Hello,

We sell injection moulding machines of 100 to 250 t. Many of our customers run three-plate moulds, where the product and the runner come free in two different gaps. They now lift one of them out by hand. We want to offer a five-servo twin-arm take-out robot that stands on the fixed platen, and we expect to sell 400 a year.

The product arm must carry 5 kg, tooling included, and the runner arm 1 kg. Along the machine, measured from the middle of the mounting holes, we need the product arm to reach 750 mm with at least 450 mm of travel, and the runner arm 550 mm with at least 350 mm. Both must get 540 mm below the top of the platen and set down 1,150 mm to the side of the machine's centreline. The product comes out upright and has to be laid flat. The mould should not wait open for the robot longer than 2.5 s, and the tool should return to its place within 0.5 mm.

The platen has four M16 threads, 250 mm apart across the machine and 150 mm along it. Because of crane rails and neighbouring presses, nothing may rise more than 1,750 mm above the platen, and the robot may be 2,700 mm long at most. Keep it under 260 kg. There is single-phase 220 V for 3.2 kW, and air at 6 bar. The press connects by a EUROMAP 67 plug. It must not be able to close on an arm because a controller has failed. The halls are dusty and work round the clock.

We plan to sell it at about €12,000, so parts and assembly should stay below €7,000.

Regards

## Design

**What the mould asks of the arms**

The 2.5 s of open mould sets the speeds. I plan on 8 m/s² for the arms. A descent of 760 mm at 2.0 m/s then takes 0.76/2.0 + 2.0/8 = 0.63 s. Two descents' worth of travel, two crosswise moves of 80 mm at 0.2 s each and 0.2 s for gripping make about 1.9 s.

The worst static case has both arms fully out and the saddle at the far end of its travel. I estimate 81 kg on the traverse, of which 28 kg is the loaded product carriage and 20 kg the loaded runner carriage.

**One stage or two for each arm**

A telescopic arm would stand lower, but it needs a second rail, more guide blocks and another belt on each arm. A single-stage arm of 1,215 mm tops out at 1,584 mm above the platen with its tensioning screws and at the top of its travel. That fits under 1,750 mm, so the cheaper arm wins.

The rail moves with the arm and its two blocks stay on the carriage, 220 mm apart. The profile is a 44 x 40 mm aluminium extrusion, and the tubes run inside it.

**A long beam that must not twist**

The arms hang up to 863 mm to one side of the traverse beam. With the carriages and the crosswise beam they twist it by about 420 N m. A folded channel of the same outline and wall has roughly 1/400 of a closed tube's torsional stiffness, so I use a 180 x 100 x 6 mm steel tube. Over the 600 mm from the last pedestal bolts to the saddle it twists by 422,000 x 600 / (80,000 x 1.2·10⁷) = 0.00026 rad. That lowers the product arm by about 0.2 mm.

Two size 20 rails lie 116 mm apart on welded pads, with six blocks. The same moment puts about 422/0.116/2 = 1.8 kN on each of the two blocks per rail that stand nearest the crosswise beam, against a rating of 17.8 kN. End wipers and grease nipples suit the dust.

The crosswise beam is an 80 x 140 mm extrusion with both rails on its side, shared by both carriages. Six M10 screws hold it. The arms and the beam pull with about 380 N m at the saddle's front edge. Even if the rear pair took all of it, each screw would see 380/0.178/2 = 1.1 kN.

The foot repeats the platen's 250 x 150 mm pattern. With the saddle far out, and without the cabinet's counterweight, each of the two unloaded-side M16 screws is pulled with about 1.8 kN: (81 kg x 1.07 m + 68 kg x 0.41 m) x 9.81 / 0.305 m / 2. The arms' reach along the machine adds at most 422/0.165/2 = 1.3 kN to the one farther from the mould.

**Belts instead of screws**

At 2 m/s a ball screw of 20 mm lead would turn at 6,000 rpm over almost 2 m. A ground rack would cost more than a belt and need greasing. All five axes therefore use open toothed belts, clamped at both ends. At each drive the belt passes under two idlers and over a pulley on a planetary reducer. The two crosswise drives share one belt.

| Axis | Motor, ratio | Speed | Rated / peak force | Needed |
|---|---|---|---|---|
| Traverse | 750 W, 5:1 | 2.0 m/s | 355 / 1,065 N | 81 kg x 5 m/s² = 405 N, in bursts |
| Product crosswise | 400 W, 5:1 | 1.2 m/s | 315 / 945 N | 28 x 8 = 224 N |
| Runner crosswise | 400 W, 5:1 | 1.2 m/s | 315 / 945 N | 20 x 8 = 160 N |
| Product vertical | 750 W, 4:1 | 2.5 m/s | 285 / 855 N | 13 x (9.8 + 8) = 231 N |
| Runner vertical | 400 W, 4:1 | 2.0 m/s | 185 / 555 N | 8 x (9.8 + 8) = 142 N |

The needed forces leave out friction and rotor inertia; the peak force covers these. Only the vertical motors have brakes. The product arm's brake holds 3.2 x 4 / 0.0318 = 400 N, against 128 N of weight.

**Laying the product flat, holding the runner**

Each of these motions has only two end positions, so air does them more cheaply than a sixth and seventh servo. A 40 mm cylinder moves a rack past a 30-tooth pinion for the quarter turn. Its full piston face holds the tool upright with 754 N x 22.5 mm = 17 N m before friction. A 5 kg load, 50 mm in front of the tool plate and so 87 mm from the pivot, needs 5 x (9.8 + 8) x 0.087 = 7.7 N m. Padded stop screws end the turn with 2.3 mm of piston stroke left at either end, so the air takes up the play.

The runner gripper is a 20 mm cylinder with toggle links. Its 188 N become about 250 N at each jaw when nearly shut. Vee teeth hold the runner.

**How 400 a year shapes the pieces**

The cost aim rules out casting tools. The pedestal, cabinet and hood are laser-cut, bent or rolled, and welded. The beam's seats are milled after welding, since welding warps them. Extrusion dies pay for themselves on some 970 m of arm profile, one section for both arms, and 460 m of crosswise beam a year. Plates that hold drives and blocks are milled from 6061, idlers are turned, and the jaws, rack and pinion are C45; their hardening isn't in the model yet and has to be specified. One shelf serves both carriages, turned over on one side.

Motors, reducers, pulleys, rails, belts, chains, cylinders, valves and switchgear are bought.

**Cabinet, cables and the closed mould**

A cabinet on the floor would need long loose cables, so it hangs on the short end of the beam, where it also balances the arms. One energy chain follows the saddle, one goes to each carriage and one to each arm. The traverse chain bends at 77 mm, over eight diameters of its thickest cable, 9 mm.

Drawn in through open slots, the hall's dust would settle on the drives. The cabinet's fan therefore blows inwards through a filter mat, and the air leaves by the slots in the opposite wall. The mat sits outside, under a lid that snaps off, so it can be changed without opening the cabinet.

The signal that frees the press to close does not pass through the controller. Force-guided relays give it only when both arm-up switches are made, or when the saddle is in the outer zone. Two safety relays cut the valves and stop the drives, and 0.5 s later drop the contactors and brakes.

**Putting it together and getting back in**

The beam is dowelled and bolted to the pedestal. Rails, saddle, traverse drive, crosswise beam, carriages and arms follow. The gripper and the wrist are built on the bench and screwed under the arms. The cabinet, carriage chains, covers and hood come last. The regulator and pressure switches stay on the saddle, so the hood lifts off with every tube in place.

**Check against the brief**

- Payload 5 kg and 1 kg: met by the drives and the wrist, as worked above. Grip on thick runners is to be tested, since the toggle gives less force when open.
- Reach along the machine: met, 863 mm and 646 mm, with 500 mm and 400 mm of travel.
- Depth below the platen's top: met, 607 mm at the wrist pivot and 657 mm at the jaw tips.
- Set-down to the side: met, 1,278 mm for the product and 1,294 mm for the runner.
- Product laid flat: met, 90° turn.
- Mould open 2.5 s: estimated at 1.9 s without the arms' settling, which has to be worked out and must fit in the other 0.6 s; to be tested.
- Return within 0.5 mm: to be tested. While a lowered arm brakes crosswise, 5 kg x 8 m/s² at 1,025 mm bends the bare profile by about 1.4 mm, and the arm's own mass adds to that. It springs back, but the settling costs time.
- Height and length: met, 1,584 mm and 2,411 mm.
- Mass under 260 kg: estimated at 215 kg, possibly up to 230 kg; to be weighed.
- Supply: single phase and 6 bar are met; the power drawn is to be tested. The motors are rated at 2.7 kW together and the 24 V supply at 0.1 kW, which leaves 0.4 kW for losses. The air cylinders are sized at 6 bar.
- Platen threads and EUROMAP 67 plug: met.
- Press kept from closing if the controller fails: the wired relays are there for it; to be tested.
- Round-the-clock duty in dust: to be tested. The cabinet's fan blows inwards through a filter mat, which also holds back some of the air. Whether the drives stay cool enough has to be measured before release. The life of the belts, guides and chain cables at this duty is still to be worked out.
- Cost below €7,000: not costed; the parts have to be priced and the assembly hours estimated before release. Single-stage arms, belts, the shared crosswise belt, air for the end motions and pieces without casting tools serve it.

The end buffers take only a slow overrun; from full speed the drives must stop the axes. Since a drive can fail, every axis needs, before release, shock absorbers and stops that catch it at full speed against its motor's peak force; on the traverse that is 81 x 2.0²/2 = 162 J plus the motor's push. This need is missed: the model doesn't have these shock absorbers and stops. For each axis, their stroke, the room for it at both ends of the travel and the strength of the stops and their screws have to be worked out.

One trade-off remains: with the product arm fully out, its chain rolls about 120 mm past the end of the crosswise beam.

design.py (build123d, millimetres) builds the pieces and their assembly, and ends with product, the parts list, where each made piece names the folder of its shop programs. Its other words: bodies: what moves as one, the first standing still; joins: how the copies of a body hold; joints: a tree, each at 0 in the pose drawn; stops: copies that meet at the end of a range; loops: pins that close a linkage; couples: gears, screws, belts and cables; cables: drawn only; order: each copy with the way it comes from, and how far; show: about six seconds of the product at work; stands: false if it is held, hung or bolted down; mounted: what a wall, door or bench holds; slings: cloth or cord fast to two bodies; yearly: how many are made in a year; spec: the ratings, loads, sizes and flows of such a product; drives: what moves each axis; tools: tool points with their payload; tolerances: datums, sizes and fits that matter, by piece. Part 1 of 5:

FILE: design.py
"""Five-servo twin-arm take-out robot for injection moulding machines."""

import math
from collections import defaultdict
from contextlib import contextmanager
from dataclasses import dataclass, replace

from build123d import *


X, Y, Z = Vector(1, 0, 0), Vector(0, 1, 0), Vector(0, 0, 1)
HERE = Location()
UP = (Align.CENTER, Align.CENTER, Align.MIN)
DOWN = (Align.CENTER, Align.CENTER, Align.MAX)


def facing(at, out, x=None):
    """The place at a point, with its z along out."""
    return Plane(origin=at, z_dir=out, x_dir=x).location


# ---------------------------------------------------------------- screws

PITCH = {3: 0.5, 4: 0.7, 5: 0.8, 6: 1, 8: 1.25, 10: 1.5, 12: 1.75}
CLEARANCE = {3: 3.4, 4: 4.5, 5: 5.5, 6: 6.6, 8: 9, 10: 11, 12: 13.5}
COUNTERBORE = {3: 6, 4: 8, 5: 10, 6: 11, 8: 14}
CAP, BUTTON, STUD = "ISO4762", "ISO7380", "STUD"
CAP_HEAD = {3: (5.5, 2.5), 4: (7, 3), 5: (8.5, 4), 6: (10, 5), 8: (13, 6), 10: (16, 8), 12: (18, 10)}  # head, key
BUTTON_HEAD = {3: (5.7, 1.65, 2), 4: (7.6, 2.2, 2.5), 5: (9.5, 2.75, 3)}  # head, height, key
CLINCH_HOLE, CLINCH_NUT, CLINCH_STANDOFF = 5.4, (7.9, 2, 0.9), 4.2  # self-clinching M4 nut: hole; body, height, shank. M3 standoff
# Set screws, studs and all screws that travel with an axis go in with medium-strength thread lock.


@dataclass
class Screws:
    """A pattern of like screws. Their heads bear at the points and face out; the thread begins one grip further in."""

    kind: str
    d: int
    length: int
    grip: float
    out: Vector
    points: list

    def seats(self, place=HERE):
        return [place * facing(point, self.out) for point in self.points]

    def nut_seats(self, *places, wall=0):
        """Where nuts stand, behind the grip and a further wall."""
        return [seat * Pos(0, 0, -self.grip - wall) * Rot(180, 0, 0) for place in places or [HERE] for seat in self.seats(place)]


def grid(xs, ys, zs):
    return [(x, y, z) for x in xs for y in ys for z in zs]


def both(size, middle=0):
    return middle - size, middle + size


def row(first, step, count):
    return [first + k * step for k in range(count)]


def pressed(d):
    """The reamed hole that holds an m6 dowel."""
    return round(d - 0.02, 2)


def square_on_circle(diameter, z):
    return grid(both(diameter / math.sqrt(8)), both(diameter / math.sqrt(8)), [z])


# ---------------------------------------------------------------- sizes

SHEET, STOUT_SHEET = 1.5, 2  # covers; cabinet and brackets. Inside bend radius: one thickness

# Profile rails and blocks, size 20
RAIL_W, RAIL_H, RAIL_WAIST, RAIL_PITCH, RAIL_GRIP = 20, 17.5, 14.6, 60, 9
GUIDE_H, BLOCK_GAP, BLOCK_W, BLOCK_L, BLOCK_STEEL = 30, 4.6, 44, 77.5, 50.5
BLOCK_HOLES, BLOCK_THREAD = (18, 16), 6  # half pitches along and across; depth
SEAT_W, SHOULDER_W, SHOULDER_H = 22, 4, 3  # a rail's milled seat, and the datum shoulder that is milled with it
NIPPLE_L, NIPPLE_Z = 6, 24
DATUM_PIN, DATUM_PIN_OUT = (5, 12), 5  # the side of a block on a master rail is pushed against such a pin
TRAVERSE_RAIL, CROSS_RAIL, ARM_RAIL = 1900, 960, 1150


def rail_screws(length):
    count = int((length - 40) // RAIL_PITCH) + 1
    return Screws(CAP, 5, 20 if length == TRAVERSE_RAIL else 16, RAIL_GRIP, Z, grid(row(-(count - 1) * RAIL_PITCH / 2, RAIL_PITCH, count), [0], [RAIL_GRIP]))


def datum_pin(place, side):
    """The place of the pin beside a block, on the face that the block is screwed to. Its z points out of that face."""
    return facing((place * Pos(0, 0, GUIDE_H)).position + side * (BLOCK_W + DATUM_PIN[0]) / 2, -Plane(place).z_dir)


def block_screws(length):
    grip = length - BLOCK_THREAD + 1
    return Screws(CAP, 5, length, grip, Z, grid(both(BLOCK_HOLES[0]), both(BLOCK_HOLES[1]), [GUIDE_H + grip]))


# Pedestal; the origin lies under the middle of the foot
FOOT_L, FOOT_W, FOOT_T = 360, 180, 15
FOOT_HOLES, FOOT_HOLE = (250, 150), 17.5  # M16 into the fixed platen
PEDESTAL_H, PEDESTAL_W, SIDE_T, WEB_T, TOP_T = 298, 110, 8, 5, 12
COLUMN_X, GUSSET_X, HEEL_X = 174, 683, -226
GUSSET_Z, GUSSET_SLOPE = 114, 8  # where the gusset's lower edge meets the column; degrees
WEB_INSET, WEB_END, REAR_WEB_X = 10, 560, -152
TOP_FROM, TOP_TO, TOP_W = -235, 685, 176
FACING, TOP_LAND = 2, 34  # what is milled off the faces that carry the beam, after welding; the width of the top's two lands
NUT_BAR, NUT_BAR_Y = (900, 25, 6), 68  # welded under the beam, and tapped together with its wall
TOP_GRIP = NUT_BAR[2] + TOP_T - FACING
TOP_Z = PEDESTAL_H - TOP_GRIP

# Traverse beam; its origin lies on the tube's underside
BEAM = Pos(0, 0, PEDESTAL_H)
BEAM_W, BEAM_H, BEAM_WALL, BEAM_R, BEAM_FROM, BEAM_TO = 180, 100, 6, 8, -425, 1600
RAIL_PAD = (30, 8)  # flat bar, welded on under each rail
BEAM_SEAT, BEAM_END_T = BEAM_H + 4, 8
BEAM_BOLT_MIDDLE, BEAM_BOLT_X = 226, row(-426, 213, 5)
BEAM_BOLTS = Screws(CAP, 12, 25, TOP_T - FACING, -Z, grid([BEAM_BOLT_MIDDLE + x for x in BEAM_BOLT_X], both(NUT_BAR_Y), [-TOP_GRIP]))
NUT_BARS = [Pos(BEAM_BOLT_MIDDLE, 0, 0) * Rot(0, 0, turn) * Pos(0, NUT_BAR_Y, 0) for turn in (0, 180)]
DOWEL, DOWEL_HOLE, BEAM_DOWEL = (8, 20), 8.05, Pos(320, 0, 0)  # pressed into pedestal and saddle; the beams slip over them
FIXTURE_HOLES, FIXTURE_HOLE = grid(row(-100, 380, 5), [-6], [0]), 6.6  # under the belt; they hold the beam while it is milled
TOP_FIXTURE_HOLES = grid(row(-125, 350, 3), [0], [0])
TRAVERSE_GAUGE, TRAVERSE_RAIL_X = 58, 585
TRAVERSE_RAILS = [Pos(TRAVERSE_RAIL_X, y, BEAM_SEAT) for y in both(TRAVERSE_GAUGE)]
TRAVERSE_RANGE = [-230, 1070]  # both tools pass the middle of the foot; some 95 lie between each end and its buffer
TRAVERSE_STOPS = [facing((TRAVERSE_RAIL_X + way * (TRAVERSE_RAIL / 2 + 2), -TRAVERSE_GAUGE, BEAM_H), Z, way * X) for way in (1, -1)]
LIMIT_CAM, LIMIT_Y = (120, 12, 12), 29  # each keeps its switch on from 5 past the range up to the buffer
LIMIT_CAMS = [Pos(x, LIMIT_Y, BEAM_H) for x in (1484, -311)]
LIMIT_CAM_SCREWS = Screws(CAP, 4, 16, 7.5, Z, grid(both(45), [0], [7.5]))
ZONE_CAM, ZONE_LIP = (410, 1170), 16  # under its switch the arms are clear of the press, and may come down
ZONE_CAM_SCREWS = Screws(BUTTON, 5, 8, STOUT_SHEET, Y, grid(row(ZONE_CAM[0] + 20, 240, 4), [BEAM_W / 2 + STOUT_SHEET], [80]))
CAP_FROM, CAP_TOP_FROM, CAP_CHIN, CAP_NOSE, CAP_R = 1555, 1598, 1640, 1665, 12
CAP_PLAY = 1.5  # the cap slips over the tube as rolled and coated
CAP_INSET = 6  # the nose lies so far behind the rims of the cheeks
HUMP_X, HUMP_Y, HUMP_H, HUMP_R = (1569, 1616), (-72, 28), 22, 14  # over the belt's tensioner and the stop's foot
CAP_SCREWS = Screws(BUTTON, 5, 8, SHEET, -Z, grid([1567, 1588], both(50), [-SHEET]))
TRAY_FROM, TRAY_TO, TRAY_Y, TRAY_W, TRAY_Z, TRAY_LIP = -190, 1565, 170, 90, -50, 17
HANGER_X, HANGER_W, HANGER_T, HANGER_TOP = (135, 830, 1525), 30, 5, 60
HANGER_SCREWS = Screws(CAP, 6, 12, HANGER_T, Y, grid([0], [BEAM_W / 2 + HANGER_T], [22, 48]))
TRAY_STUDS = Screws(STUD, 4, 12, STOUT_SHEET + HANGER_T, Z, grid([0], both(25, TRAY_Y), [TRAY_Z + STOUT_SHEET]))  # flush, under the chain

# Stops and switches
STOP_T, STOP_H, STOP_FOOT, STOP_FOOT_T, STOP_AXIS, STOP_R = 30, 57, 50, 10, 44, 18  # the foot points away from the blocks
STOP_WINDOW = (15, 28, 12, 20)  # x, z, width, height
STOP_SCREWS = Screws(CAP, 8, 20, STOP_FOOT_T, Z, grid([18, 42], [0], [STOP_FOOT_T]))
STOP_BUFFER = facing((0, 0, STOP_AXIS), -X)
BUFFER, LONG_BUFFER = (20, 20), (25, 30)  # the long ones can be squeezed flat before a block leaves its rail
BUFFER_STUD = Screws(CAP, 6, 10, 0, Z, [(0, 0, 0)])
DOG_D, DOG_H = 16, 9.5  # dogs and flags pass 2 mm from their switches, which sense to 4
DOG_SCREW = Screws(CAP, 5, 12, 4.5, Z, [(0, 0, 4.5)])
SWITCH_W, SWITCH_L = 18, 34
SWITCH_SCREWS = Screws(CAP, 3, 20, SWITCH_W - 4, Z, grid([0], both(5), [SWITCH_W - 4]))


# Belt drives: the origin lies on the drive plate's face, in the pulley's axis; the belt runs along x below it
@dataclass
class Belt:
    """An open HTD belt, and the anchors that hold its ends."""

    pitch: int
    width: int
    web: float  # from the back to the land between the teeth
    tooth: float
    under_pitch: float  # from the pitch line to the land
    anchor_t: int
    anchor_w: int
    clamped: int  # length in the anchor

    @property
    def lift(self):  # from the anchor's underside to the belt's back
        return self.anchor_t + self.web

    @property
    def clamp_screws(self):
        return Screws(BUTTON, 4, 12, CLAMP_T + self.web - BELT_SQUEEZE, Y, grid([8, self.clamped - 8], [CLAMP_T - BELT_SQUEEZE], both(self.anchor_w / 2 - 4.5)))

    def tension_screws(self, length, grip, height):
        return Screws(CAP, 5, length, grip, -X, grid([-ANCHOR_TAIL - grip], [height - self.lift], both(TENSION_Z)))


@dataclass
class Frame:
    """The standard faces of an AC servo and of its planetary reducer."""

    size: int
    motor_pilot: int
    motor_circle: int
    motor_shaft: int
    shaft_l: int
    pilot: int
    circle: int
    shaft: int
    key: int
    output_l: int
    screw: int
    length: int

    @property
    def reducer_screws(self):
        return Screws(CAP, self.screw, 25, PLATE_T, Z, square_on_circle(self.circle, 0))

    @property
    def motor_screws(self):
        return Screws(CAP, self.screw, 20, MOTOR_FLANGE, -Z, square_on_circle(self.motor_circle, -MOTOR_FLANGE))

    @property
    def collar_screw(self):
        return Screws(CAP, 4, 12, 4.5, Y, [(self.motor_shaft / 2 + 4.5, 4, 11 - self.length)])

    @property
    def collar_plug(self):
        x, _, z = self.collar_screw.points[0]
        return facing((x, self.size / 2, z), Y)


@dataclass
class Drive:
    """A servo, a reducer, a pulley and two idlers, at span to each side and drop below the pulley."""

    servo: str
    frame: Frame
    pulley: str
    belt: Belt
    teeth: int
    ratio: int
    idler: str
    span: float
    height: float  # of the pulley's axis over the belt's back
    plugs: int  # degrees by which the motor's plugs are turned from +y

    @property
    def reducer(self):
        return f"Reducer {self.frame.size}" + f" ratio {self.ratio}" * (self.ratio != RATIO)

    @property
    def reach(self):  # the taut belt presses on its idlers
        return IDLER_D[self.idler] / 2 - BELT_SQUEEZE

    @property
    def drop(self):
        return self.height - self.reach

    @property
    def pitch_r(self):
        return self.teeth * self.belt.pitch / (2 * math.pi)

    @property
    def axles(self):
        return Screws(CAP, 8, 60, AXLE_END, Z, grid(both(self.span), [-self.drop], [AXLE_END]))


PLATE_T, BELT_PLANE, RATIO, ARM_RATIO = 15, 25, 5, 4
MOTOR_FLANGE, OUTPUT_SEAT, LEAD_IN = 8, 20, 0.5
NOSE_L, OUTPUT_SHOULDER = 18, 20  # a reducer's front bearing lies in its nose, which reaches through the plate; the pulley's hub bears on the shoulder
IDLER_D = {"Traverse idler": 100, "Idler": 60, "Crosswise idler": 50}  # the least for the back of an 8M belt, a 5M belt, and a 5M belt with high-flex cords
IDLER_W, BELT_SQUEEZE = 34, 0.2
IDLER_BEARING, WRIST_BEARING = (15, 20.4, 32, 9), (15, 19.2, 28, 7)  # 6002 and 6902: bore, inner ring, outside, width
IDLER_SEAT, WRIST_SEAT = IDLER_BEARING[2] - 0.01, WRIST_BEARING[2] - 0.01  # M7
AXLE_D, AXLE_BORE, AXLE_END, AXLE_COLLAR = 20, 8.4, 46, BELT_PLANE - IDLER_W / 2  # a sleeve on a screw; its collar bears on the inner ring only
CIRCLIP_GROOVE, CIRCLIP_Z = (14.3, 1.1), AXLE_COLLAR + IDLER_W + 0.1  # DIN 471 15 x 1
ANCHOR_TAIL, CLAMP_T, TENSION_Y, TENSION_Z, TAKE_UP = 20, 4, 5, 16, 10
IN_LINE_Y = 12.5  # an arm's tensioner hangs free, so its screws lie in the line of the belt's cords
TENSION_SCREW_L = {0: 30, TAKE_UP: 35}  # by the gap before the anchor
ABUTMENT_L, ABUTMENT_W, ABUTMENT_H = 16, 44, 12
ABUTMENT_SCREWS = Screws(CAP, 6, 20, ABUTMENT_H, Z, grid([-ABUTMENT_L / 2], both(6.5), [ABUTMENT_H]))
TRAVERSE_BELT = Belt(8, 30, 2.24, 3.2, 0.69, 14, 50, 40)
CROSS_BELT = Belt(5, 20, 1.74, 1.95, 0.57, 12, 42, 35)
ARM_BELT = Belt(5, 25, 1.74, 1.95, 0.57, 12, 42, 35)
TRAVERSE_BELT_L, CROSS_BELT_L, ARM_BELT_L = 1840, 950, 1160
FRAME_60 = Frame(60, 50, 70, 14, 30, 52, 62, 16, 5, 28, 5, 70)
FRAME_80 = Frame(80, 70, 90, 19, 35, 68, 80, 22, 6, 36, 6, 94)
SERVO_L = {"Servo 400": 92, "Brake servo 400": 120, "Servo 750": 107, "Brake servo 750": 130}

# Saddle and hood; the origin lies on the saddle's top, under the crown of the hood's arch and over the traverse beam's middle
SADDLE_T, SADDLE_X = 20, 183
SADDLE = BEAM * Pos(SADDLE_X, 0, BEAM_SEAT + GUIDE_H + SADDLE_T)
SADDLE_LEFT, SADDLE_RIGHT, SADDLE_FRONT, SADDLE_BACK, SADDLE_STEP = -165, 157, -90, 236, (97, 105)
SADDLE_WING = (-190, 112)  # it carries the two blocks that stand beyond the crosswise beam's middle
SADDLE_BLOCKS = [Pos(x, y, -SADDLE_T - GUIDE_H) * Rot(0, 0, turn) for x, turn in ((-136, 180), (-56, 0), (100, 0)) for y in both(TRAVERSE_GAUGE)]
SADDLE_PINS = [datum_pin(place, -Y) for place in SADDLE_BLOCKS[::4]]
TRAVERSE_BELT_Y, TRAVERSE_BELT_FROM, PULLEY_X, PULLEY_Z = -6, -295, 54, 86
TRAVERSE_BELT_AT = facing((TRAVERSE_BELT_FROM, TRAVERSE_BELT_Y, BEAM_H + TRAVERSE_BELT.lift), -Y, X)
TRAVERSE_DRIVE = Drive("Servo 750", FRAME_80, "Traverse pulley", TRAVERSE_BELT, 25, RATIO, "Traverse idler", 57,
                       PULLEY_Z + BEAM_SEAT + GUIDE_H + SADDLE_T - BEAM_H - TRAVERSE_BELT.lift, 0)
TRAVERSE_DRIVE_AT = facing((PULLEY_X, TRAVERSE_BELT_Y + BELT_PLANE, PULLEY_Z), -Y, X)
STAND_FOOT, STAND_HEAD, STAND_SHOULDER = 98, 46, 20
STAND_SCREWS = Screws(CAP, 8, 35, STAND_SHOULDER, Y, grid(both(87), [STAND_SHOULDER - PULLEY_Z], [-PLATE_T / 2]))
IDLER_SLOT_X, IDLER_SLOT_Y = -54, both(IDLER_W / 2 + 4, TRAVERSE_BELT_Y)
TRAVERSE_SWITCHES = {name: facing((x, y, -14), way, -Z) for name, x, y, way in
                     (("far", SADDLE_RIGHT, LIMIT_Y, X), ("near", SADDLE_WING[0], LIMIT_Y, -X), ("zone", SADDLE_WING[0], (BEAM_W + ZONE_LIP) / 2, -X))}
HOOD_R, HOOD_FRONT, HOOD_BACK, HOOD_HEM, HOOD_SEAM, HOOD_SPRING = 165, -95, 240, 3, 131, 151
HOOD_ARCHWAY, HOOD_STEP_Z = (-48, 168), 50  # the opening for the crosswise beam; the hem over the chain
GAUGE_X, GAUGE_Z, GAUGE_W, GAUGE_HOLE = 138, (30, 66), 31, 27
GAUGE_BRACKET_X = both(24, GAUGE_X - 2)
GAUGE_FOOT_SCREWS = Screws(BUTTON, 4, 10, STOUT_SHEET, Z, grid([132, 148], [-72], [STOUT_SHEET]))
HOOD_FRONT_SCREW = Screws(BUTTON, 4, 6, SHEET, -Y, [(123, HOOD_FRONT, 137)])
LUG_W, LUG_H, LUG_FOOT = 30, 32, 26
HOOD_LUGS = [facing((x, HOOD_BACK - SHEET, 0), Z, -X) for x in (-135, 75)]
LUG_FOOT_SCREWS = Screws(BUTTON, 4, 10, STOUT_SHEET, Z, grid(both(8), [17], [STOUT_SHEET]))
LUG_SCREW = Screws(BUTTON, 4, 6, SHEET, -Y, [(0, -SHEET, 21)])
REGULATOR_AT, REGULATOR_SLOT = facing((-35, SADDLE_BACK, 24), Y, X), 32  # it stays on the saddle, and the hood comes down over it
REGULATOR_FOOT_SCREWS = Screws(BUTTON, 4, 10, STOUT_SHEET, Z, grid(both(9, REGULATOR_AT.position.X), [SADDLE_BACK - 17], [STOUT_SHEET]))
VALVES_AT, EJECTOR_AT = Pos(-112, 168, 0) * Rot(0, 0, -90), Pos(20, -68, 0)
HOOD_BOARD_AT = Pos(-30, 92, 0) * Rot(0, 0, 90)
VALVE_Y, VALVE_PORTS, VALVE_TUBES = row(-27, 18, 4), both(7.5), (6, 4, 4, 6)  # wrist, tool's grip, sprue gripper, ejector
SPARE_PORT = Pos(VALVE_PORTS[1], VALVE_Y[3], 62)  # the ejector needs only one outlet of its valve
ISLAND_PORTS = {name: facing((x, 52, 11), Y) for name, x in (("plug", -16), ("inlet", 0), ("gauge", 16))}
VALVE_SCREWS = Screws(CAP, 4, 30, 22, Z, grid(both(34), both(34), [22]))
EJECTOR_SCREWS = Screws(CAP, 4, 30, 22, Z, grid(both(20), [0], [22]))
SADDLE_EARTH, EARTH_LUG_T, EARTH_BARREL = Pos(10, 76, 0), 1.6, (0, 16, 2.5)
EARTH_SCREW = Screws(BUTTON, 5, 8, EARTH_LUG_T, Z, [(0, 0, EARTH_LUG_T)])

# Circuit boards
BOARD_T, BOARD_LIFT = 1.6, 8
JUNCTION_BOARD, RELAY_BOARD = (96, 40), (160, 120)
HOOD_SOCKETS = {"cabinet": (24, 0), "product": (-27, 13), "runner": (-7, 13), "near": (11, 13), "zone": (23, 13), "vacuum": (-30, -13), "pressure": (-19, -13), "far": (-8, -13)}
CARRIAGE_SOCKETS = {"hood": (-33, 0), **{name: (x, 0) for name, x in zip(("arm home", "crosswise home", "rod out", "rod in", "tool"), row(-20, 13, 5))}}
RELAY_SOCKETS = {"controller": (-38, 51), "sensors": (36, 51), "24 V": (73, 30), "stop": (73, 16), "lamp": (-64, -51), "conveyor": (-52, -51), "press": (-25, -51),
                 "drives": (24, -51), "brakes": (52, -51)}
SENSOR_CORES = ["+24V", "GND", *[f"{side}{k}" for side in ("PRODUCT", "RUNNER") for k in range(1, 6)], "VACUUM", "PRESSURE", "FAR", "NEAR", "ZONE", "GND"]  # from the hood to the cabinet


def board_screws(size):
    along = [*both(size[0] / 2 - 4.5), *[0] * (size == RELAY_BOARD)]
    return Screws(BUTTON, 3, 6, BOARD_T, Z, grid(along, both(size[1] / 2 - 4.5), [BOARD_LIFT + BOARD_T]))


def board_studs(size):
    return Screws(CAP, 3, 6, 0, Z, [(x, y, 0) for x, y, _ in board_screws(size).points])


# Crosswise beam; the origin lies in the plane of the rail seats, at half height, over the traverse beam's middle
CROSS_W, CROSS_H, CROSS_FROM, CROSS_TO, CROSS_R = 80, 140, -1060, 100, 5
CROSS_WALL, CROSS_ROOF, CROSS_PAD, CROSS_RIB, CROSS_SKIN = 4, 6, 10, 3, 0.5  # section
CROSS_ON_SADDLE = Pos(-56, 0, CROSS_H / 2)
CROSS = SADDLE * CROSS_ON_SADDLE
CROSS_GAUGE, CROSS_RAIL_Y = 55, -578
CROSS_RAILS = [facing((0, CROSS_RAIL_Y, z), X, Y) for z in both(CROSS_GAUGE)]
CROSS_BOLTS = Screws(CAP, 10, 25, CROSS_PAD, Z, grid([-58, -22], [-58, 10, 88], [CROSS_PAD - CROSS_H / 2]))
CROSS_DOWELS, ACCESS_D = grid([-40], [-24, 58], [-CROSS_H / 2]), 18
CROSS_CAP, CROSS_CAP_T = (86, 144, 10), 5
CROSS_CAP_SCREWS = Screws(BUTTON, 5, 16, CROSS_CAP_T, -Y, grid([-73, -7], [CROSS_FROM - CROSS_CAP_T], both(63)))
CROSS_BELT_X, CROSS_BELT_FROM = -32, -1008
CROSS_BELT_AT = facing((CROSS_BELT_X, CROSS_BELT_FROM, CROSS_H / 2 + CROSS_BELT.lift), X, Y)
CROSS_STOPS, STOP_COLLAR = [facing((CROSS_SKIN, y, 0), X) for y in (-845, -262)], (8.5, 20, 16)
STOP_COLLAR_SCREW = Screws(CAP, 8, 30, STOP_COLLAR[2], Z, [(0, 0, STOP_COLLAR[2])])
CROSS_TRAY_Y, CROSS_TRAY_X, CROSS_TRAY_Z = (-1040, -100), -194, 37
CROSS_TRAY_SCREWS = Screws(BUTTON, 5, 10, STOUT_SHEET, -X, grid([-CROSS_W - STOUT_SHEET], row(-1000, 215, 5), [54]))

# Carriages; the origin lies on the plate's back, level with the crosswise beam's middle and in line with the arm.
# Sizes called u run from the arm toward its drive: to -y on the product side, to +y on the runner side.
CARRIAGE_INNER, CARRIAGE_TOP, CARRIAGE_BOTTOM, CARRIAGE_KNEE = -45, 181, -144, 38
ARM_BLOCK_Z, ARM_BELT_U = (-104, 116), 23 + ARM_BELT.lift
SHELF_T, SHELF_FROM, SHELF_TAB = 8, -240, (-150, 162)
SHELF_TOP = CARRIAGE_TOP + SHELF_T
CROSS_PULLEY_Z, HANGER_PLATE = 147, (42, 91)  # half width and lower edge of the crosswise drive plate
CROSS_DRIVE = Drive("Servo 400", FRAME_60, "Crosswise pulley", CROSS_BELT, 24, RATIO, "Crosswise idler", 31, CROSS_PULLEY_Z - CROSS_H / 2 - CROSS_BELT.lift, 0)
CROSS_DRIVE_U = 7
CROSS_DRIVE_SCREWS = Screws(CAP, 6, 20, SHELF_T, Y, grid(both(31), [SHELF_TOP - CROSS_PULLEY_Z], [-PLATE_T / 2]))
STOP_LUG, STOP_LUG_U = (26, 14, 22), -38
STOP_LUG_SCREWS = Screws(CAP, 5, 25, 16, Z, grid(both(6.5), [0], [16]))
COVER_GAP, COVER_INNER, COVER_TOP, COVER_BOTTOM, COVER_RAKE = 70, 42, 198, -94, 54
DOME_U, DOME_W, DOME_FROM, DOME_TO = 97, 50, -238, -37
DOME_RIM = [(DOME_FROM, 0), (DOME_FROM, 94, 70), (-130, 139, 400), (DOME_TO, 148, 14), (DOME_TO, 0)]  # x, height over the shelf, radius
DOME_BLOCK, DOME_BLOCK_X = 12, (-225, -52)
DOME_PLAY = 0.3  # between each cheek and the ends of the blocks
DOME_BLOCK_SCREW = Screws(CAP, 4, 20, DOME_BLOCK, Z, [(0, 0, DOME_BLOCK)])
DOME_SCREWS = [Screws(BUTTON, 4, 10, SHEET + DOME_PLAY, way * Y, [(0, way * DOME_W / 2, DOME_BLOCK / 2)]) for way in (-1, 1)]
CHAIN_U, CHAIN_FOOT_X, CHAIN_FOOT_H, CHAIN_FOOT_L = 99, 1, 56, 36


@dataclass
class Side:
    """What differs between the product side and the runner side."""

    name: str
    way: int  # the sign of y toward the drive
    y: int
    outer: int  # u of the carriage's outer edge
    block_u: int  # of the outer block on the upper rail
    pulley_u: int
    pulley_z: int
    servo: str
    frame: Frame
    teeth: int
    span: int
    cross_range: list
    dog_z: int  # each carriage's switch runs on a track of its own, and meets its dog at the inner end of its range

    def at(self, x, u, z):
        return x, self.way * u, z

    @property
    def carriage(self):
        return CROSS * Pos(GUIDE_H, self.y, 0)

    @property
    def arm(self):
        return self.carriage * Pos(PLATE_T + GUIDE_H, 0, ARM_Z)

    @property
    def drive(self):
        return Drive(self.servo, self.frame, f"{self.name} pulley", ARM_BELT, self.teeth, ARM_RATIO, "Idler", self.span, self.pulley_u - ARM_BELT_U, 180)

    @property
    def drive_at(self):
        return facing(self.at(PLATE_T, self.pulley_u, self.pulley_z), X, -self.way * Z)

    @property
    def cross_drive_at(self):
        return facing(self.at(CROSS_BELT_X - GUIDE_H - BELT_PLANE, CROSS_DRIVE_U, CROSS_PULLEY_Z), X, Y)

    @property
    def cross_blocks(self):  # their nipples point outward
        spots = (-6, CROSS_GAUGE), (self.block_u, CROSS_GAUGE), (-6, -CROSS_GAUGE), (73, -CROSS_GAUGE)
        return [facing(self.at(-GUIDE_H, u, z), X, math.copysign(1, u) * self.way * Y) for u, z in spots]

    @property
    def pins(self):
        return [datum_pin(place, Z) for place in self.cross_blocks[:2]] + [datum_pin(place, -self.way * Y) for place in ARM_BLOCKS]

    @property
    def shelf_screws(self):
        return Screws(CAP, 6, 20, SHELF_T, Z, [self.at(PLATE_T / 2, u, SHELF_TOP) for u in (-32, 19, 41)])

    @property
    def cover_screws(self):
        return Screws(BUTTON, 5, 8, SHEET, X, [self.at(PLATE_T + COVER_GAP + SHEET, u, z) for u, z in ((56, -14), (self.outer - 38, 20), (self.outer - 14, 172))])

    @property
    def cover_studs(self):
        return Screws(CAP, 5, 8, 0, X, [(PLATE_T, y, z) for _, y, z in self.cover_screws.points])

    @property
    def stop_lug(self):
        return facing(self.at(0, STOP_LUG_U, 0), -X, Z)

    @property
    def switches(self):  # for the arm's flag and for the dog on the beam
        return facing(self.at(PLATE_T, -36, -24), X, Z), facing(self.at(0, 46, self.dog_z), -X, -self.way * Y)

    @property
    def dog(self):
        return facing((0, self.y + self.cross_range[1] + self.way * 28, self.dog_z), X)

    @property
    def dome_blocks(self):
        return [Pos(self.at(x, DOME_U, SHELF_TOP)) for x in DOME_BLOCK_X]

    @property
    def board(self):
        return Pos(self.at(-112, DOME_U, SHELF_TOP))

    @property
    def chain_foot(self):
        return Pos(self.at(CHAIN_FOOT_X, CHAIN_U, SHELF_TOP))

    @property
    def belt_at(self):
        return facing(self.at(BELT_PLANE - GUIDE_H, ARM_BELT_U, ANCHOR_TAIL), -self.way * X, Z)

    @property
    def flag_screws(self):
        grip = FLAG_PAD_T + SHEET
        return Screws(BUTTON, 4, 12, grip, -self.way * Y, [self.at(5.5, -ARM_W / 2 - grip, z) for z in both(12, FLAG_Z)])


PRODUCT = Side("Product", -1, -478, 162, 122, 120, 132, "Brake servo 750", FRAME_80, 40, 39, [-385, 115], 23)
RUNNER = Side("Runner", 1, -246, 131, 97, 97, 122, "Brake servo 400", FRAME_60, 32, 51, [-400, 0], -23)
CARRIAGE_BUFFER = facing(PRODUCT.at(PLATE_T / 2, CARRIAGE_INNER, 60), Y)  # between the carriages
ARM_BLOCKS = [facing((PLATE_T + GUIDE_H, 0, z), -X, Z) for z in ARM_BLOCK_Z]
CHAIN_FOOT_SCREWS = Screws(BUTTON, 4, 10, STOUT_SHEET, Z, grid([-24], both(12), [STOUT_SHEET]))

# Arms; the origin lies on the rail's seat, at the profile's lower end
ARM_Z, ARM_D, ARM_W, ARM_L, ARM_R, ARM_RANGE = -181, 44, 40, 1215, 3, [-760, 15]
ARM_SEAT_WALL, ARM_FRONT_WALL, ARM_SIDE_WALL, ARM_BOSS = 8, 5, 2.5, 10  # section
ARM_RAIL_AT, ARM_STOP = facing((0, 0, 7 + ARM_RAIL / 2), -X, Z), facing((0, 0, 1162), -X, Z)
ARM_TOP_T, ARM_BOTTOM_T, ARM_BOTTOM, ADAPTER_X, ADAPTER_W = 8, 10, (-48, 58, 38), (-47, 57), 50
ARM_TOP_SCREWS = Screws(CAP, 5, 20, ARM_TOP_T, Z, grid([5.5, ARM_D - 5.5], both(ARM_W / 2 - 5.5), [ARM_L + ARM_TOP_T]))
ARM_BOTTOM_SCREWS = Screws(CAP, 5, 16, 4.5, -Z, [(x, y, -4.5) for x, y, _ in ARM_TOP_SCREWS.points])
ARM_BUFFER = Pos(-38, 0, 0)
ADAPTER_T = 10
ADAPTER_Z = -ARM_BOTTOM_T - ADAPTER_T
ADAPTER_SCREWS = Screws(CAP, 5, 16, ADAPTER_T, -Z, grid([-40.5, 50.5], both(19), [ADAPTER_Z]))
ARM_WINDOW = (21, 39, 20, 55)  # x, z, width, height: the product arm's tubes come out here
TUBE_SLOT_W, TUBE_SLOT_Y = 12, (6, 25)  # and the runner arm's through its bottom plate
FLAG_Z, FLAG_PAD_T, FLAG_TAB_X = 176, 3, SWITCH_W + 2 - GUIDE_H
BRACKET_X, BRACKET_Z, BRACKET_TOP, BRACKET_LIP, BRACKET_HOLE = 106, (854, 946), 1094, 21, 20
BRACKET_HOLE_AT = facing((ARM_D, 0, sum(BRACKET_Z) / 2), X)
BRACKET_SCREWS = Screws(CAP, 5, 8, STOUT_SHEET, X, grid([ARM_D + STOUT_SHEET], both(9), [BRACKET_Z[0] - 8, BRACKET_Z[1] + 8]))


# Energy chains; the origin lies in the middle of the bend, and both runs go toward -x
@dataclass
class Chain:
    height: int
    width: int
    radius: int
    first: int  # length of the run at -y, which is screwed down through its outer wall
    last: int  # length of the run at +y, which is screwed down through its inner wall
    rise: int = 0

    @property
    def end_screws(self):
        ends = (15 - self.first, -self.radius), (15 - self.last, self.radius + self.rise)
        return [Screws(BUTTON, 4, 6, CHAIN_WALL, Y, grid([x], [y - self.height / 2 + CHAIN_WALL], both(self.width / 2 - 12))) for x, y in ends]


CHAIN_PITCH, CHAIN_WALL, BEND_LINKS = 46, 1.2, 5
TRAVERSE_CHAIN, ARM_CHAIN = Chain(40, 70, 77, 315, 745, 48), Chain(35, 50, 75, 126, 707)
PRODUCT_CHAIN, RUNNER_CHAIN = Chain(35, 60, 75, 140, 297), Chain(35, 60, 75, 286, 81)
TRAVERSE_CHAIN_AT = BEAM * facing((975, TRAY_Y, TRAY_Z + STOUT_SHEET + TRAVERSE_CHAIN.height / 2 + TRAVERSE_CHAIN.radius), -Y, X)


def cross_chain(side):
    """The chain from the beam's tray to a carriage's shelf, and its place on the carriage."""
    chain = PRODUCT_CHAIN if side is PRODUCT else RUNNER_CHAIN
    middle = side.at(-187, DOME_U + DOME_W / 2 + 3 + chain.last, SHELF_TOP + chain.height / 2 - chain.radius)
    return chain, facing(middle, side.way * X, side.way * Y)


def arm_chain_at(side):
    return facing(side.at(CHAIN_FOOT_X - ARM_CHAIN.height / 2 + ARM_CHAIN.radius, CHAIN_U, SHELF_TOP + 27 + ARM_CHAIN.last), -Y, Z)


@dataclass
class Cylinder21287:
    """A compact air cylinder with the faces of ISO 21287."""

    bore: int
    stroke: int
    width: float
    length: int
    holes: float
    through: float
    rod: int
    nose: int
    rod_thread: int
    port: float
    port_z: float
    reeds: tuple  # where its reed switches sit, from the back


# Wrist
WRIST_CYLINDER = Cylinder21287(40, 40, 54.5, 85, 38, 5.1, 12, 7, 8, 9.73, 8.2, (58, 23))
WRIST_ON_ARM = Pos(6.5, -6, ADAPTER_Z - WRIST_CYLINDER.length)
WRIST = PRODUCT.arm * WRIST_ON_ARM
WRIST_BOLTS = Screws(CAP, 5, 100, WRIST_CYLINDER.length + 4.5, Z, grid(both(WRIST_CYLINDER.holes / 2), both(WRIST_CYLINDER.holes / 2), [WRIST_CYLINDER.length + 4.5]))
MODULE, PINION_TEETH, PINION_W, BACKLASH, PRESSURE_ANGLE = 1.5, 30, 20, 0.1, 20
PINION_R, WRIST_FLIP = MODULE * PINION_TEETH / 2, 90
RACK_W, RACK_H, RACK_L, RACK_GAPS, RACK_STUD = 20, 14, 80, 12, 20
RACK_LINE = RACK_H / 2 - MODULE
# The rack lies behind the pinion, so the piston's whole face holds the tool upright. Stop screws end the flip before the piston does.
WRIST_RESERVE = (WRIST_CYLINDER.stroke - PINION_R * math.radians(WRIST_FLIP)) / 2
WRIST_ROD_OUT = WRIST_CYLINDER.stroke - WRIST_RESERVE
RACK_Z = -WRIST_CYLINDER.nose - WRIST_ROD_OUT
PIVOT_Y, PIVOT_Z = -RACK_LINE - PINION_R, -83
RACK_GAP_Z = row(PIVOT_Z - RACK_Z - 9 * math.pi * MODULE, math.pi * MODULE, RACK_GAPS)
PIVOT = facing((0, PIVOT_Y, PIVOT_Z), X, -Y)
FORK_W, FORK_NECK, FORK_NECK_Z, FORK_SLOT, FORK_SLOT_Z, FORK_R = 55, 40, -64, 22, -52, 18
ROLLER, ROLLER_Y = (6, 10, 16), RACK_H / 2 + 5.05
SHAFT_D, SHAFT_SQUARE, WRIST_KEY, SHIM_T = 15, 10, (5, 18, 3), 0.5  # key: width, length, depth in the shaft
KEYWAY_W, KEYWAY_TO = 5.01, SHAFT_D / 2 + 2.3  # DIN 6885, JS9
EAR_T, EAR_R, EAR_L, EAR_H = 8, 14, 29, 32
EAR_Z = FORK_NECK / 2 + SHIM_T
EAR_SET_SCREW, EAR_SET_SCREW_AT = (4, 8), facing((0.025 - SHAFT_SQUARE / 2 - 8, 0, EAR_T / 2), -X)  # it takes up the play on the square
TOOL_W, TOOL_H, TOOL_T = 2 * (EAR_Z + EAR_T), 65, 8
TOOL_HOLES = (46, 50)  # M6, for the suction frame
TOOL_FACE = facing((EAR_L + TOOL_T, 0, 0), X, Z)
EAR_SCREWS = Screws(CAP, 4, 12, 3.5, Z, grid(both(EAR_Z + EAR_T / 2), both(9), [3.5 - TOOL_T]))
FLIP_STOP_X, FLIP_STOP_LEVER, FLIP_STOP_HEAD, FLIP_STOP_L = 15.5, 26, 7.5, 14
FLIP_PAD_D, FLIP_STOP_HEXAGON = 9, 2  # a pad in each cheek takes the blow at the end of a flip, and the rack passes between them
FLIP_STOPS = {0: [facing((x, PIVOT_Y - FORK_R, PIVOT_Z + FLIP_STOP_LEVER), -Y, Z) for x in both(FLIP_STOP_X)],
              WRIST_FLIP: [facing((x, PIVOT_Y + FLIP_STOP_LEVER, PIVOT_Z - FORK_R), -Z, Y) for x in both(FLIP_STOP_X)]}
FLIP_STOP = Screws(CAP, 5, FLIP_STOP_L, EAR_L - FORK_R - FLIP_STOP_HEAD, Z, [(0, 0, EAR_L - FORK_R - FLIP_STOP_HEAD)])
AIR_BRACKET_T, AIR_BRACKET_Z, AIR_BRACKET_X = 3, 43, 96
AIR_PORTS = list(zip(row(43, 21, 3), ("Air coupling", "Grip coupling", "Grip coupling"), (6, 4, 4)))  # x, piece, tube: vacuum, and the tool's grip
AIR_BRACKET_SCREWS = Screws(BUTTON, 4, 10, AIR_BRACKET_T, X, grid([FORK_W / 2 + AIR_BRACKET_T], both(7), [-10]))

# Sprue gripper
GRIP_CYLINDER = Cylinder21287(20, 10, 35.5, 47, 22, 4.2, 10, 6, 6, 5, 6, (25,))
COLUMN_W, COLUMN_L = 36, 68
GRIPPER_ON_ARM = Pos(ARM_D / 2, 0, ADAPTER_Z - COLUMN_L - GRIP_CYLINDER.length)
GRIPPER = RUNNER.arm * GRIPPER_ON_ARM
GRIP_BOLTS = Screws(CAP, 4, 60, GRIP_CYLINDER.length + 6, Z, grid(both(GRIP_CYLINDER.holes / 2), both(GRIP_CYLINDER.holes / 2), [GRIP_CYLINDER.length + 6]))
COLUMN_SCREWS = Screws(CAP, 6, 16, 3.5, Z, grid(both(11), [0], [GRIP_CYLINDER.length + COLUMN_L + 3.5]))
HOUSING, HOUSING_ROOF, HOUSING_NECK_Z = (42, 36, 69), 13, -48
JAW_T, LINK_T, LINK_W, LINK_L, LINK_PIN, JAW_PIN = 8, 2, 8, 15, (4, 16), (5, 35)
LINK_PLAY, LINK_SPACER = 0.05, (4.2, LINK_W, LINK_T)
INNER_LINK_Y, OUTER_LINK_Y = row(JAW_T / 2 + LINK_PLAY, LINK_T + LINK_PLAY, 2)  # each jaw has a link on either side, so that nothing turns the rod
CLEVIS_D, CLEVIS_L, CLEVIS_STUD, CLEVIS_RELIEF = 10, 13, 10, (4.5, 2)
GRIP_TRAVEL = GRIP_CYLINDER.stroke - 1  # the jaws meet before the piston bottoms
CLEVIS_Z = -GRIP_CYLINDER.nose - GRIP_TRAVEL
TOGGLE_Z, TOGGLE_DROP = CLEVIS_Z - CLEVIS_L, 4
KNUCKLE_X = math.sqrt(LINK_L**2 - TOGGLE_DROP**2)
JAW_X, JAW_Z, JAW_L, JAW_TIP_W, JAW_TIP_L = 9, -56, 47, 20, 24
JAW_PITCH, JAW_GROOVE, JAW_MESH = 4, 1.8, 0.75  # vee teeth; those of one jaw reach past the middle, into the grooves of the other
JAW_STAGGER = {"Jaw": JAW_PITCH // 2, "Counter jaw": 0}  # from the tip to the first groove

# Cabinet
CABINET_L, CABINET_W, CABINET_H, CABINET_R, CABINET_RETURN = 313, 330, 425, 10, 40
CABINET = Pos(BEAM_FROM - BEAM_END_T, 40, 142)
DOUBLER_T, DOUBLER_W, DOUBLER_Z = 5, 300, (160, 260)  # it leads the cabinet's weight from the bolts to the side walls
CABINET_GRIP = STOUT_SHEET + DOUBLER_T
CABINET_BOLTS = Screws(CAP, 8, 16, CABINET_GRIP, -X, grid([BEAM_FROM - BEAM_END_T - CABINET_GRIP], both(60), [24, 76]))
FRAME_EARTH, FRAME_EARTH_SCREW = facing((-CABINET_GRIP, -115, 208), -X, Y), replace(EARTH_SCREW, length=16, grip=EARTH_LUG_T + CABINET_GRIP)
DOOR_LIP, DOOR_PLAY = 20, 0.4
DOOR_GRIP = SHEET + DOOR_PLAY
DOOR_SCREWS = [Screws(BUTTON, 4, 6, DOOR_GRIP, way * Z, grid([10 - CABINET_L], both(110), [z])) for way, z in ((-1, -DOOR_GRIP), (1, CABINET_H + DOOR_GRIP))]
DOOR_EARTH = facing((-CABINET_L - SHEET - DOOR_PLAY, -120, 280), X, -Y)
DOOR_STUD = Screws(STUD, 5, 10, SHEET + EARTH_LUG_T, -Z, [(0, 0, -SHEET)])
PANEL_LIFT, PANEL_W, PANEL_Z = 40, 304, (82, 415)
PANEL = facing((-2 * STOUT_SHEET - PANEL_LIFT, 0, 0), -X, -Y)
PANEL_SCREWS = Screws(BUTTON, 5, 8, STOUT_SHEET, Z, grid(both(144), [90, 400], [0]))
WALL_SCREWS = Screws(BUTTON, 5, 8, STOUT_SHEET, X, [(0, -x, y) for x, y, _ in PANEL_SCREWS.points])
AMPLIFIER_Z = 302  # the drives stand 10 apart, with 50 of free air above and below
AMPLIFIERS = {"traverse": ("Servo drive 750", Pos(-106, AMPLIFIER_Z)), "product vertical": ("Servo drive 750", Pos(-41, AMPLIFIER_Z)),
              **{axis: ("Servo drive 400", Pos(x, AMPLIFIER_Z)) for axis, x in zip(("product crosswise", "runner crosswise", "runner vertical"), row(19, 55, 3))}}
AMPLIFIER_SIZES = {"Servo drive 750": (55, 160), "Servo drive 400": (45, 145)}  # width, depth
AMPLIFIER_SCREWS = Screws(BUTTON, 4, 8, 3, Z, grid([0], both(75), [3]))
DIN_AT, DIN_L, PANEL_EARTH = Pos(0, 140), 300, Pos(135, 205) * Rot(0, 0, 90)
PANEL_EARTH_SCREW = replace(EARTH_SCREW, length=12, grip=EARTH_LUG_T + STOUT_SHEET)
DIN_SCREWS = Screws(BUTTON, 4, 6, 1, Z, grid(row(-120, 120, 3), [0], [1]))
SWITCHGEAR = {"Breaker": ([-131], 36, 70), "Mains filter": ([-88], 45, 80), "Contactor": ([-45, -7], 36, 70),
              "Safety relay": ([25, 50], 22.5, 110), "Power supply": ([87], 40, 100), "Terminal row": ([131], 36, 45)}  # places, width, depth
CONTROLLER_AT, RELAY_BOARD_AT = Pos(-195, 95, STOUT_SHEET), Pos(-222, -85, STOUT_SHEET)
RESISTOR_AT, RESISTOR = facing((-262, -40, CABINET_H - STOUT_SHEET), -Z, Y), (165, 40, 20)
RESISTOR_STUDS = Screws(STUD, 5, 10, 2 * STOUT_SHEET, -Z, grid(both(RESISTOR[0] / 2 - 7), [0], [-STOUT_SHEET]))
CONTROLLER_SCREWS = Screws(BUTTON, 4, 6, 2, Z, grid(both(80), both(40), [2]))
FAN_AT, FAN_W, FAN_T = facing((-244, CABINET_W / 2 - STOUT_SHEET, 345), -Y, X), 92, 25
FILTER_FOOT, FILTER_D, FILTER_H = 3, 90, 14  # outside the wall, and clear of the door's lip
FAN_SCREWS = Screws(BUTTON, 4, 12, STOUT_SHEET + FILTER_FOOT, -Z, grid(both(41.25), both(41.25), [-STOUT_SHEET - FILTER_FOOT]))
ISOLATOR_AT, STOP_BUTTON_AT, PRESS_SOCKET_AT = [facing((x, CABINET_W / 2, z), Y, X) for x, z in ((-268, 255), (-268, 190), (-240, 110))]
PRESS_SOCKET, PRESS_CUT_OUT = (102, 56, 29), (74, 44)  # EUROMAP 67: 50 poles and earth in a size 32A housing
PRESS_SOCKET_SCREWS = Screws(BUTTON, 4, 10, 4, Z, grid(both(46), both(21), [4]))
AIR_UNIT_AT = facing((-80, CABINET_W / 2, 250), Y, -X)
AIR_UNIT_SCREWS = Screws(BUTTON, 5, 12, 3 + STOUT_SHEET, Z, grid(both(17), [42], [3]))
HARNESS_GLANDS = {piece: facing((0, y, 30), X, Y) for piece, y in (("Motor gland", -26), ("Signal gland", 26))}
GLAND_HOLES = {"Motor gland": [(7, Vector(7.5, 0).rotate(Axis.Z, angle)) for angle in row(54, 72, 5)] + [(4, Vector())],  # five motors, earth
               "Signal gland": [(d, Vector(9, 0).rotate(Axis.Z, angle)) for d, angle in zip((6, 6, 6, 6, 6, 7), row(-120, 60, 6))] + [(9, Vector())]}  # five encoders, valves, sensors
SOCKETS = {name: facing((0, y, 115), X, Y) for name, y in (("fence", -83), ("conveyor", -20), ("pendant", 44))}
FLOOR_GLANDS = [facing((x, y, 0), -Z, X) for x, y in ((-76, -120), (-34, -120), (-30, -40))]
LAMP_BRACKET_AT, LAMP_BRACKET_L, LAMP_BRACKET_H, LAMP_X = Pos(-174, -10, CABINET_H), 108, 40, -34
LAMP_BRACKET_SCREWS = Screws(BUTTON, 4, 6, SHEET, Z, grid(both(40), both(46), [SHEET]))
LAMP_AT = LAMP_BRACKET_AT * Pos(LAMP_X, 0, LAMP_BRACKET_H)
ROOF_HOLE_AT, ROOF_HOLE = LAMP_BRACKET_AT * Pos(LAMP_X, 0, 0), 11


# ---------------------------------------------------------------- features


def within(frame, place):
    """A place of the product, as seen from a frame."""
    return frame.inverse() * place


def clinched(screws, *places):
    return screws.nut_seats(*places, wall=STOUT_SHEET)


def tray_nuts(side):
    chain, place = cross_chain(side)
    return clinched(chain.end_screws[0], within(CROSS, side.carriage * place))


CLINCH_NUTS = {  # where each sheet has them
    "Traverse tray": clinched(TRAVERSE_CHAIN.end_screws[0], within(BEAM, TRAVERSE_CHAIN_AT)),
    "Crosswise tray": tray_nuts(PRODUCT) + tray_nuts(RUNNER),
    "Gauge bracket": clinched(HOOD_FRONT_SCREW),
    "Hood lug": clinched(LUG_SCREW),
    "Chain foot": clinched(ARM_CHAIN.end_screws[1], within(RUNNER.chain_foot, arm_chain_at(RUNNER))),
    **{f"{side.name} chain bracket": clinched(ARM_CHAIN.end_screws[0], within(side.arm, side.carriage * arm_chain_at(side))) for side in (PRODUCT, RUNNER)},
    "Cabinet back": clinched(PRESS_SOCKET_SCREWS, PRESS_SOCKET_AT),
    "Cabinet floor": clinched(DOOR_SCREWS[0]) + clinched(CONTROLLER_SCREWS, CONTROLLER_AT),
    "Cabinet roof": clinched(DOOR_SCREWS[1]) + clinched(LAMP_BRACKET_SCREWS, LAMP_BRACKET_AT),
    "Mounting plate": clinched(AMPLIFIER_SCREWS, *[place for _, place in AMPLIFIERS.values()]) + clinched(DIN_SCREWS, DIN_AT),
}


def outline(*corners):
    """A sketch through corners (x, y), rounded where a third number gives a radius."""
    with BuildSketch() as sketch:
        Polygon(*[corner[:2] for corner in corners], align=None)
        for x, y, radius in (corner for corner in corners if len(corner) == 3):
            fillet(sketch.vertices().sort_by_distance((x, y, 0))[0], radius)
    return sketch.sketch


def rectangle(x0, x1, y0, y1, radius=0):
    return outline(*[(x, y, radius)[: 2 + bool(radius)] for x, y in ((x0, y0), (x1, y0), (x1, y1), (x0, y1))])


def bent_strip(t, *corners):
    """The section of a bent strip. One face runs through the corners and the metal lies to its left; a third number is an inside radius."""
    points = [Vector(corner[:2]) for corner in corners]
    ways = [(b - a).normalized() for a, b in zip(points, points[1:])]
    face, back = [], []
    for corner, point, before, after in zip(corners, points, ways[:1] + ways, ways + ways[-1:]):
        other = point + Z.cross(before + after) * (t / (1 + before.dot(after)))
        turn, inside = before.cross(after).Z, (*corner, t)[2]
        face.append((point.X, point.Y, inside + t * (turn > 0))[: 2 + (abs(turn) > 1e-6)])
        back.append((other.X, other.Y, inside + t * (turn < 0))[: 2 + (abs(turn) > 1e-6)])
    return outline(*face, *back[::-1])


def slab(plane, sketch, thickness, mode=Mode.ADD):
    extrude(plane * sketch, amount=abs(thickness), dir=plane.z_dir * math.copysign(1, thickness), mode=mode)


def block(x0, x1, y0, y1, z0, z1, mode=Mode.ADD):
    with Locations(((x0 + x1) / 2, (y0 + y1) / 2, (z0 + z1) / 2)):
        Box(abs(x1 - x0), abs(y1 - y0), abs(z1 - z0), mode=mode)


def boss(d, z0, z1, *places, mode=Mode.ADD):
    with Locations(*[place * Pos(0, 0, (z0 + z1) / 2) for place in places or [HERE]]):
        Cylinder(d / 2, abs(z1 - z0), mode=mode)


def bore(d, z0, z1, *places):
    boss(d, z0, z1, *places, mode=Mode.SUBTRACT)


def hexagon(flats, z0, z1):
    extrude(Pos(0, 0, z0) * Face(Wire.make_polygon([Vector(flats / math.sqrt(3), 0).rotate(Axis.Z, 60 * k) for k in range(6)])), z1 - z0, dir=Z)


def clearance_holes(screws, *places, sink=0):
    seats = [seat for place in places or [HERE] for seat in screws.seats(place)]
    bore(CLEARANCE[screws.d], -screws.grip, 0, *seats)
    if sink:
        bore(COUNTERBORE[screws.d], 0, sink, *seats)


def tapped_holes(screws, *places, depth=None):
    """Blind holes go three pitches past the screw's tip."""
    depth = depth or math.ceil(screws.length - screws.grip + 3 * PITCH[screws.d])
    bore(screws.d, -screws.grip - depth, -screws.grip, *[seat for place in places or [HERE] for seat in screws.seats(place)])

def clinch_holes(piece):
    bore(CLINCH_HOLE, -STOUT_SHEET, 0, *CLINCH_NUTS[piece])


def fold(plane, start, end, angle, t):
    """Adds the bend at a sheet's edge, whose free side lies left of the way from start to end, and gives the flange's plane.
    The sheet lies between the plane and t above it; a positive angle folds up."""
    a, b = plane.from_local_coords(start), plane.from_local_coords(end)
    edge = Plane(origin=a, x_dir=b - a, z_dir=plane.z_dir)
    hinge = Axis(a + plane.z_dir * (2 * t if angle > 0 else -t), edge.x_dir * math.copysign(1, angle))
    revolve(Face(Wire.make_polygon([a, b, b + plane.z_dir * t, a + plane.z_dir * t])), hinge, abs(angle))
    turned = Axis((0, 0, 0), hinge.direction)
    return Plane(origin=hinge.position + (a - hinge.position).rotate(turned, abs(angle)), x_dir=edge.x_dir, z_dir=plane.z_dir.rotate(turned, abs(angle)))


def flange(plane, start, end, angle, t, length):
    slab(fold(plane, start, end, angle, t), rectangle(0, math.dist(start, end), 0, length), t)


def vents(plane, t, spots, length, width, angle=0):
    """Cuts a field of slots through a sheet."""
    slot = Face(Wire([Edge.make_three_point_arc(((length - width) / 2, -width / 2), (length / 2, 0), ((length - width) / 2, width / 2)),
                      Edge.make_line(((length - width) / 2, width / 2), ((width - length) / 2, width / 2)),
                      Edge.make_three_point_arc(((width - length) / 2, width / 2), (-length / 2, 0), ((width - length) / 2, -width / 2)),
                      Edge.make_line(((width - length) / 2, -width / 2), ((length - width) / 2, -width / 2))]))
    slab(plane, Sketch([Pos(*spot) * Rot(0, 0, angle) * slot for spot in spots]), t, Mode.SUBTRACT)


def front_plane(y):
    """The plane of x and z at y; its normal points to -y."""
    return Plane.XZ.offset(-y)


def to_side(side):
    """Turns a piece that is drawn for the runner side into its mirror image on the product side."""
    if side is PRODUCT:
        mirror(about=Plane.XZ, mode=Mode.REPLACE)


# ---------------------------------------------------------------- pedestal


def gusset_z(x, inset=0):
    return GUSSET_Z + inset + (x - COLUMN_X) * math.tan(math.radians(GUSSET_SLOPE))


def make_foot():
    with BuildPart() as foot:
        with BuildSketch():
            RectangleRounded(FOOT_L, FOOT_W, 12)
            with GridLocations(*FOOT_HOLES, 2, 2):
                Circle(FOOT_HOLE / 2, mode=Mode.SUBTRACT)
        extrude(amount=FOOT_T)
    return foot.part


def make_pedestal_side():
    with BuildPart() as side:
        slab(Plane.XY, outline((-COLUMN_X, FOOT_T), (COLUMN_X, FOOT_T), (COLUMN_X, GUSSET_Z, 45), (GUSSET_X, gusset_z(GUSSET_X), 50), (GUSSET_X, TOP_Z),
                               (HEEL_X, TOP_Z), (HEEL_X, 188, 40), (-COLUMN_X, 120, 70)), SIDE_T)
        vents(Plane.XY, SIDE_T, [(625, 239)], 74, 34)  # for the lifting slings
        vents(Plane.XY, SIDE_T, [(-188, 236)], 56, 30)
    return side.part


def make_front_web():
    x = COLUMN_X - WEB_INSET
    with BuildPart() as web:
        slab(front_plane(PEDESTAL_W / 2 - SIDE_T), bent_strip(WEB_T, (x, FOOT_T), (x, gusset_z(x, WEB_INSET), 55), (WEB_END, gusset_z(WEB_END, WEB_INSET))), PEDESTAL_W - 2 * SIDE_T)
    return web.part


def make_rear_web():
    with BuildPart() as web:
        with BuildSketch():
            Rectangle(PEDESTAL_W - 2 * SIDE_T, TOP_Z - FOOT_T, align=(Align.CENTER, Align.MIN))
        extrude(amount=WEB_T)
    return web.part


def make_pedestal_top():
    with BuildPart() as top:
        slab(Plane.XY.offset(-TOP_GRIP), rectangle(TOP_FROM, TOP_TO, *both(TOP_W / 2), 5), TOP_T)
        for way in (-1, 1):
            block(TOP_FROM, TOP_TO, way * (TOP_W / 2 - TOP_LAND), way * TOP_W, -NUT_BAR[2], 0, Mode.SUBTRACT)
        clearance_holes(BEAM_BOLTS)
        bore(pressed(DOWEL[0]), -TOP_GRIP, 0, *[bar * BEAM_DOWEL for bar in NUT_BARS])
        bore(FIXTURE_HOLE, -TOP_GRIP, 0, *map(Pos, TOP_FIXTURE_HOLES))
    return top.part


# ---------------------------------------------------------------- traverse beam


def belt_ends(belt_at, length):
    """The places of a belt's two anchors."""
    return belt_at, belt_at * Pos(length, 0, 0) * Rot(0, 180, 0)


def abutments(belt, belt_at, length, gaps):
    return [end * facing((-ANCHOR_TAIL - gap, -belt.lift, 0), Y, X) for end, gap in zip(belt_ends(belt_at, length), gaps)]
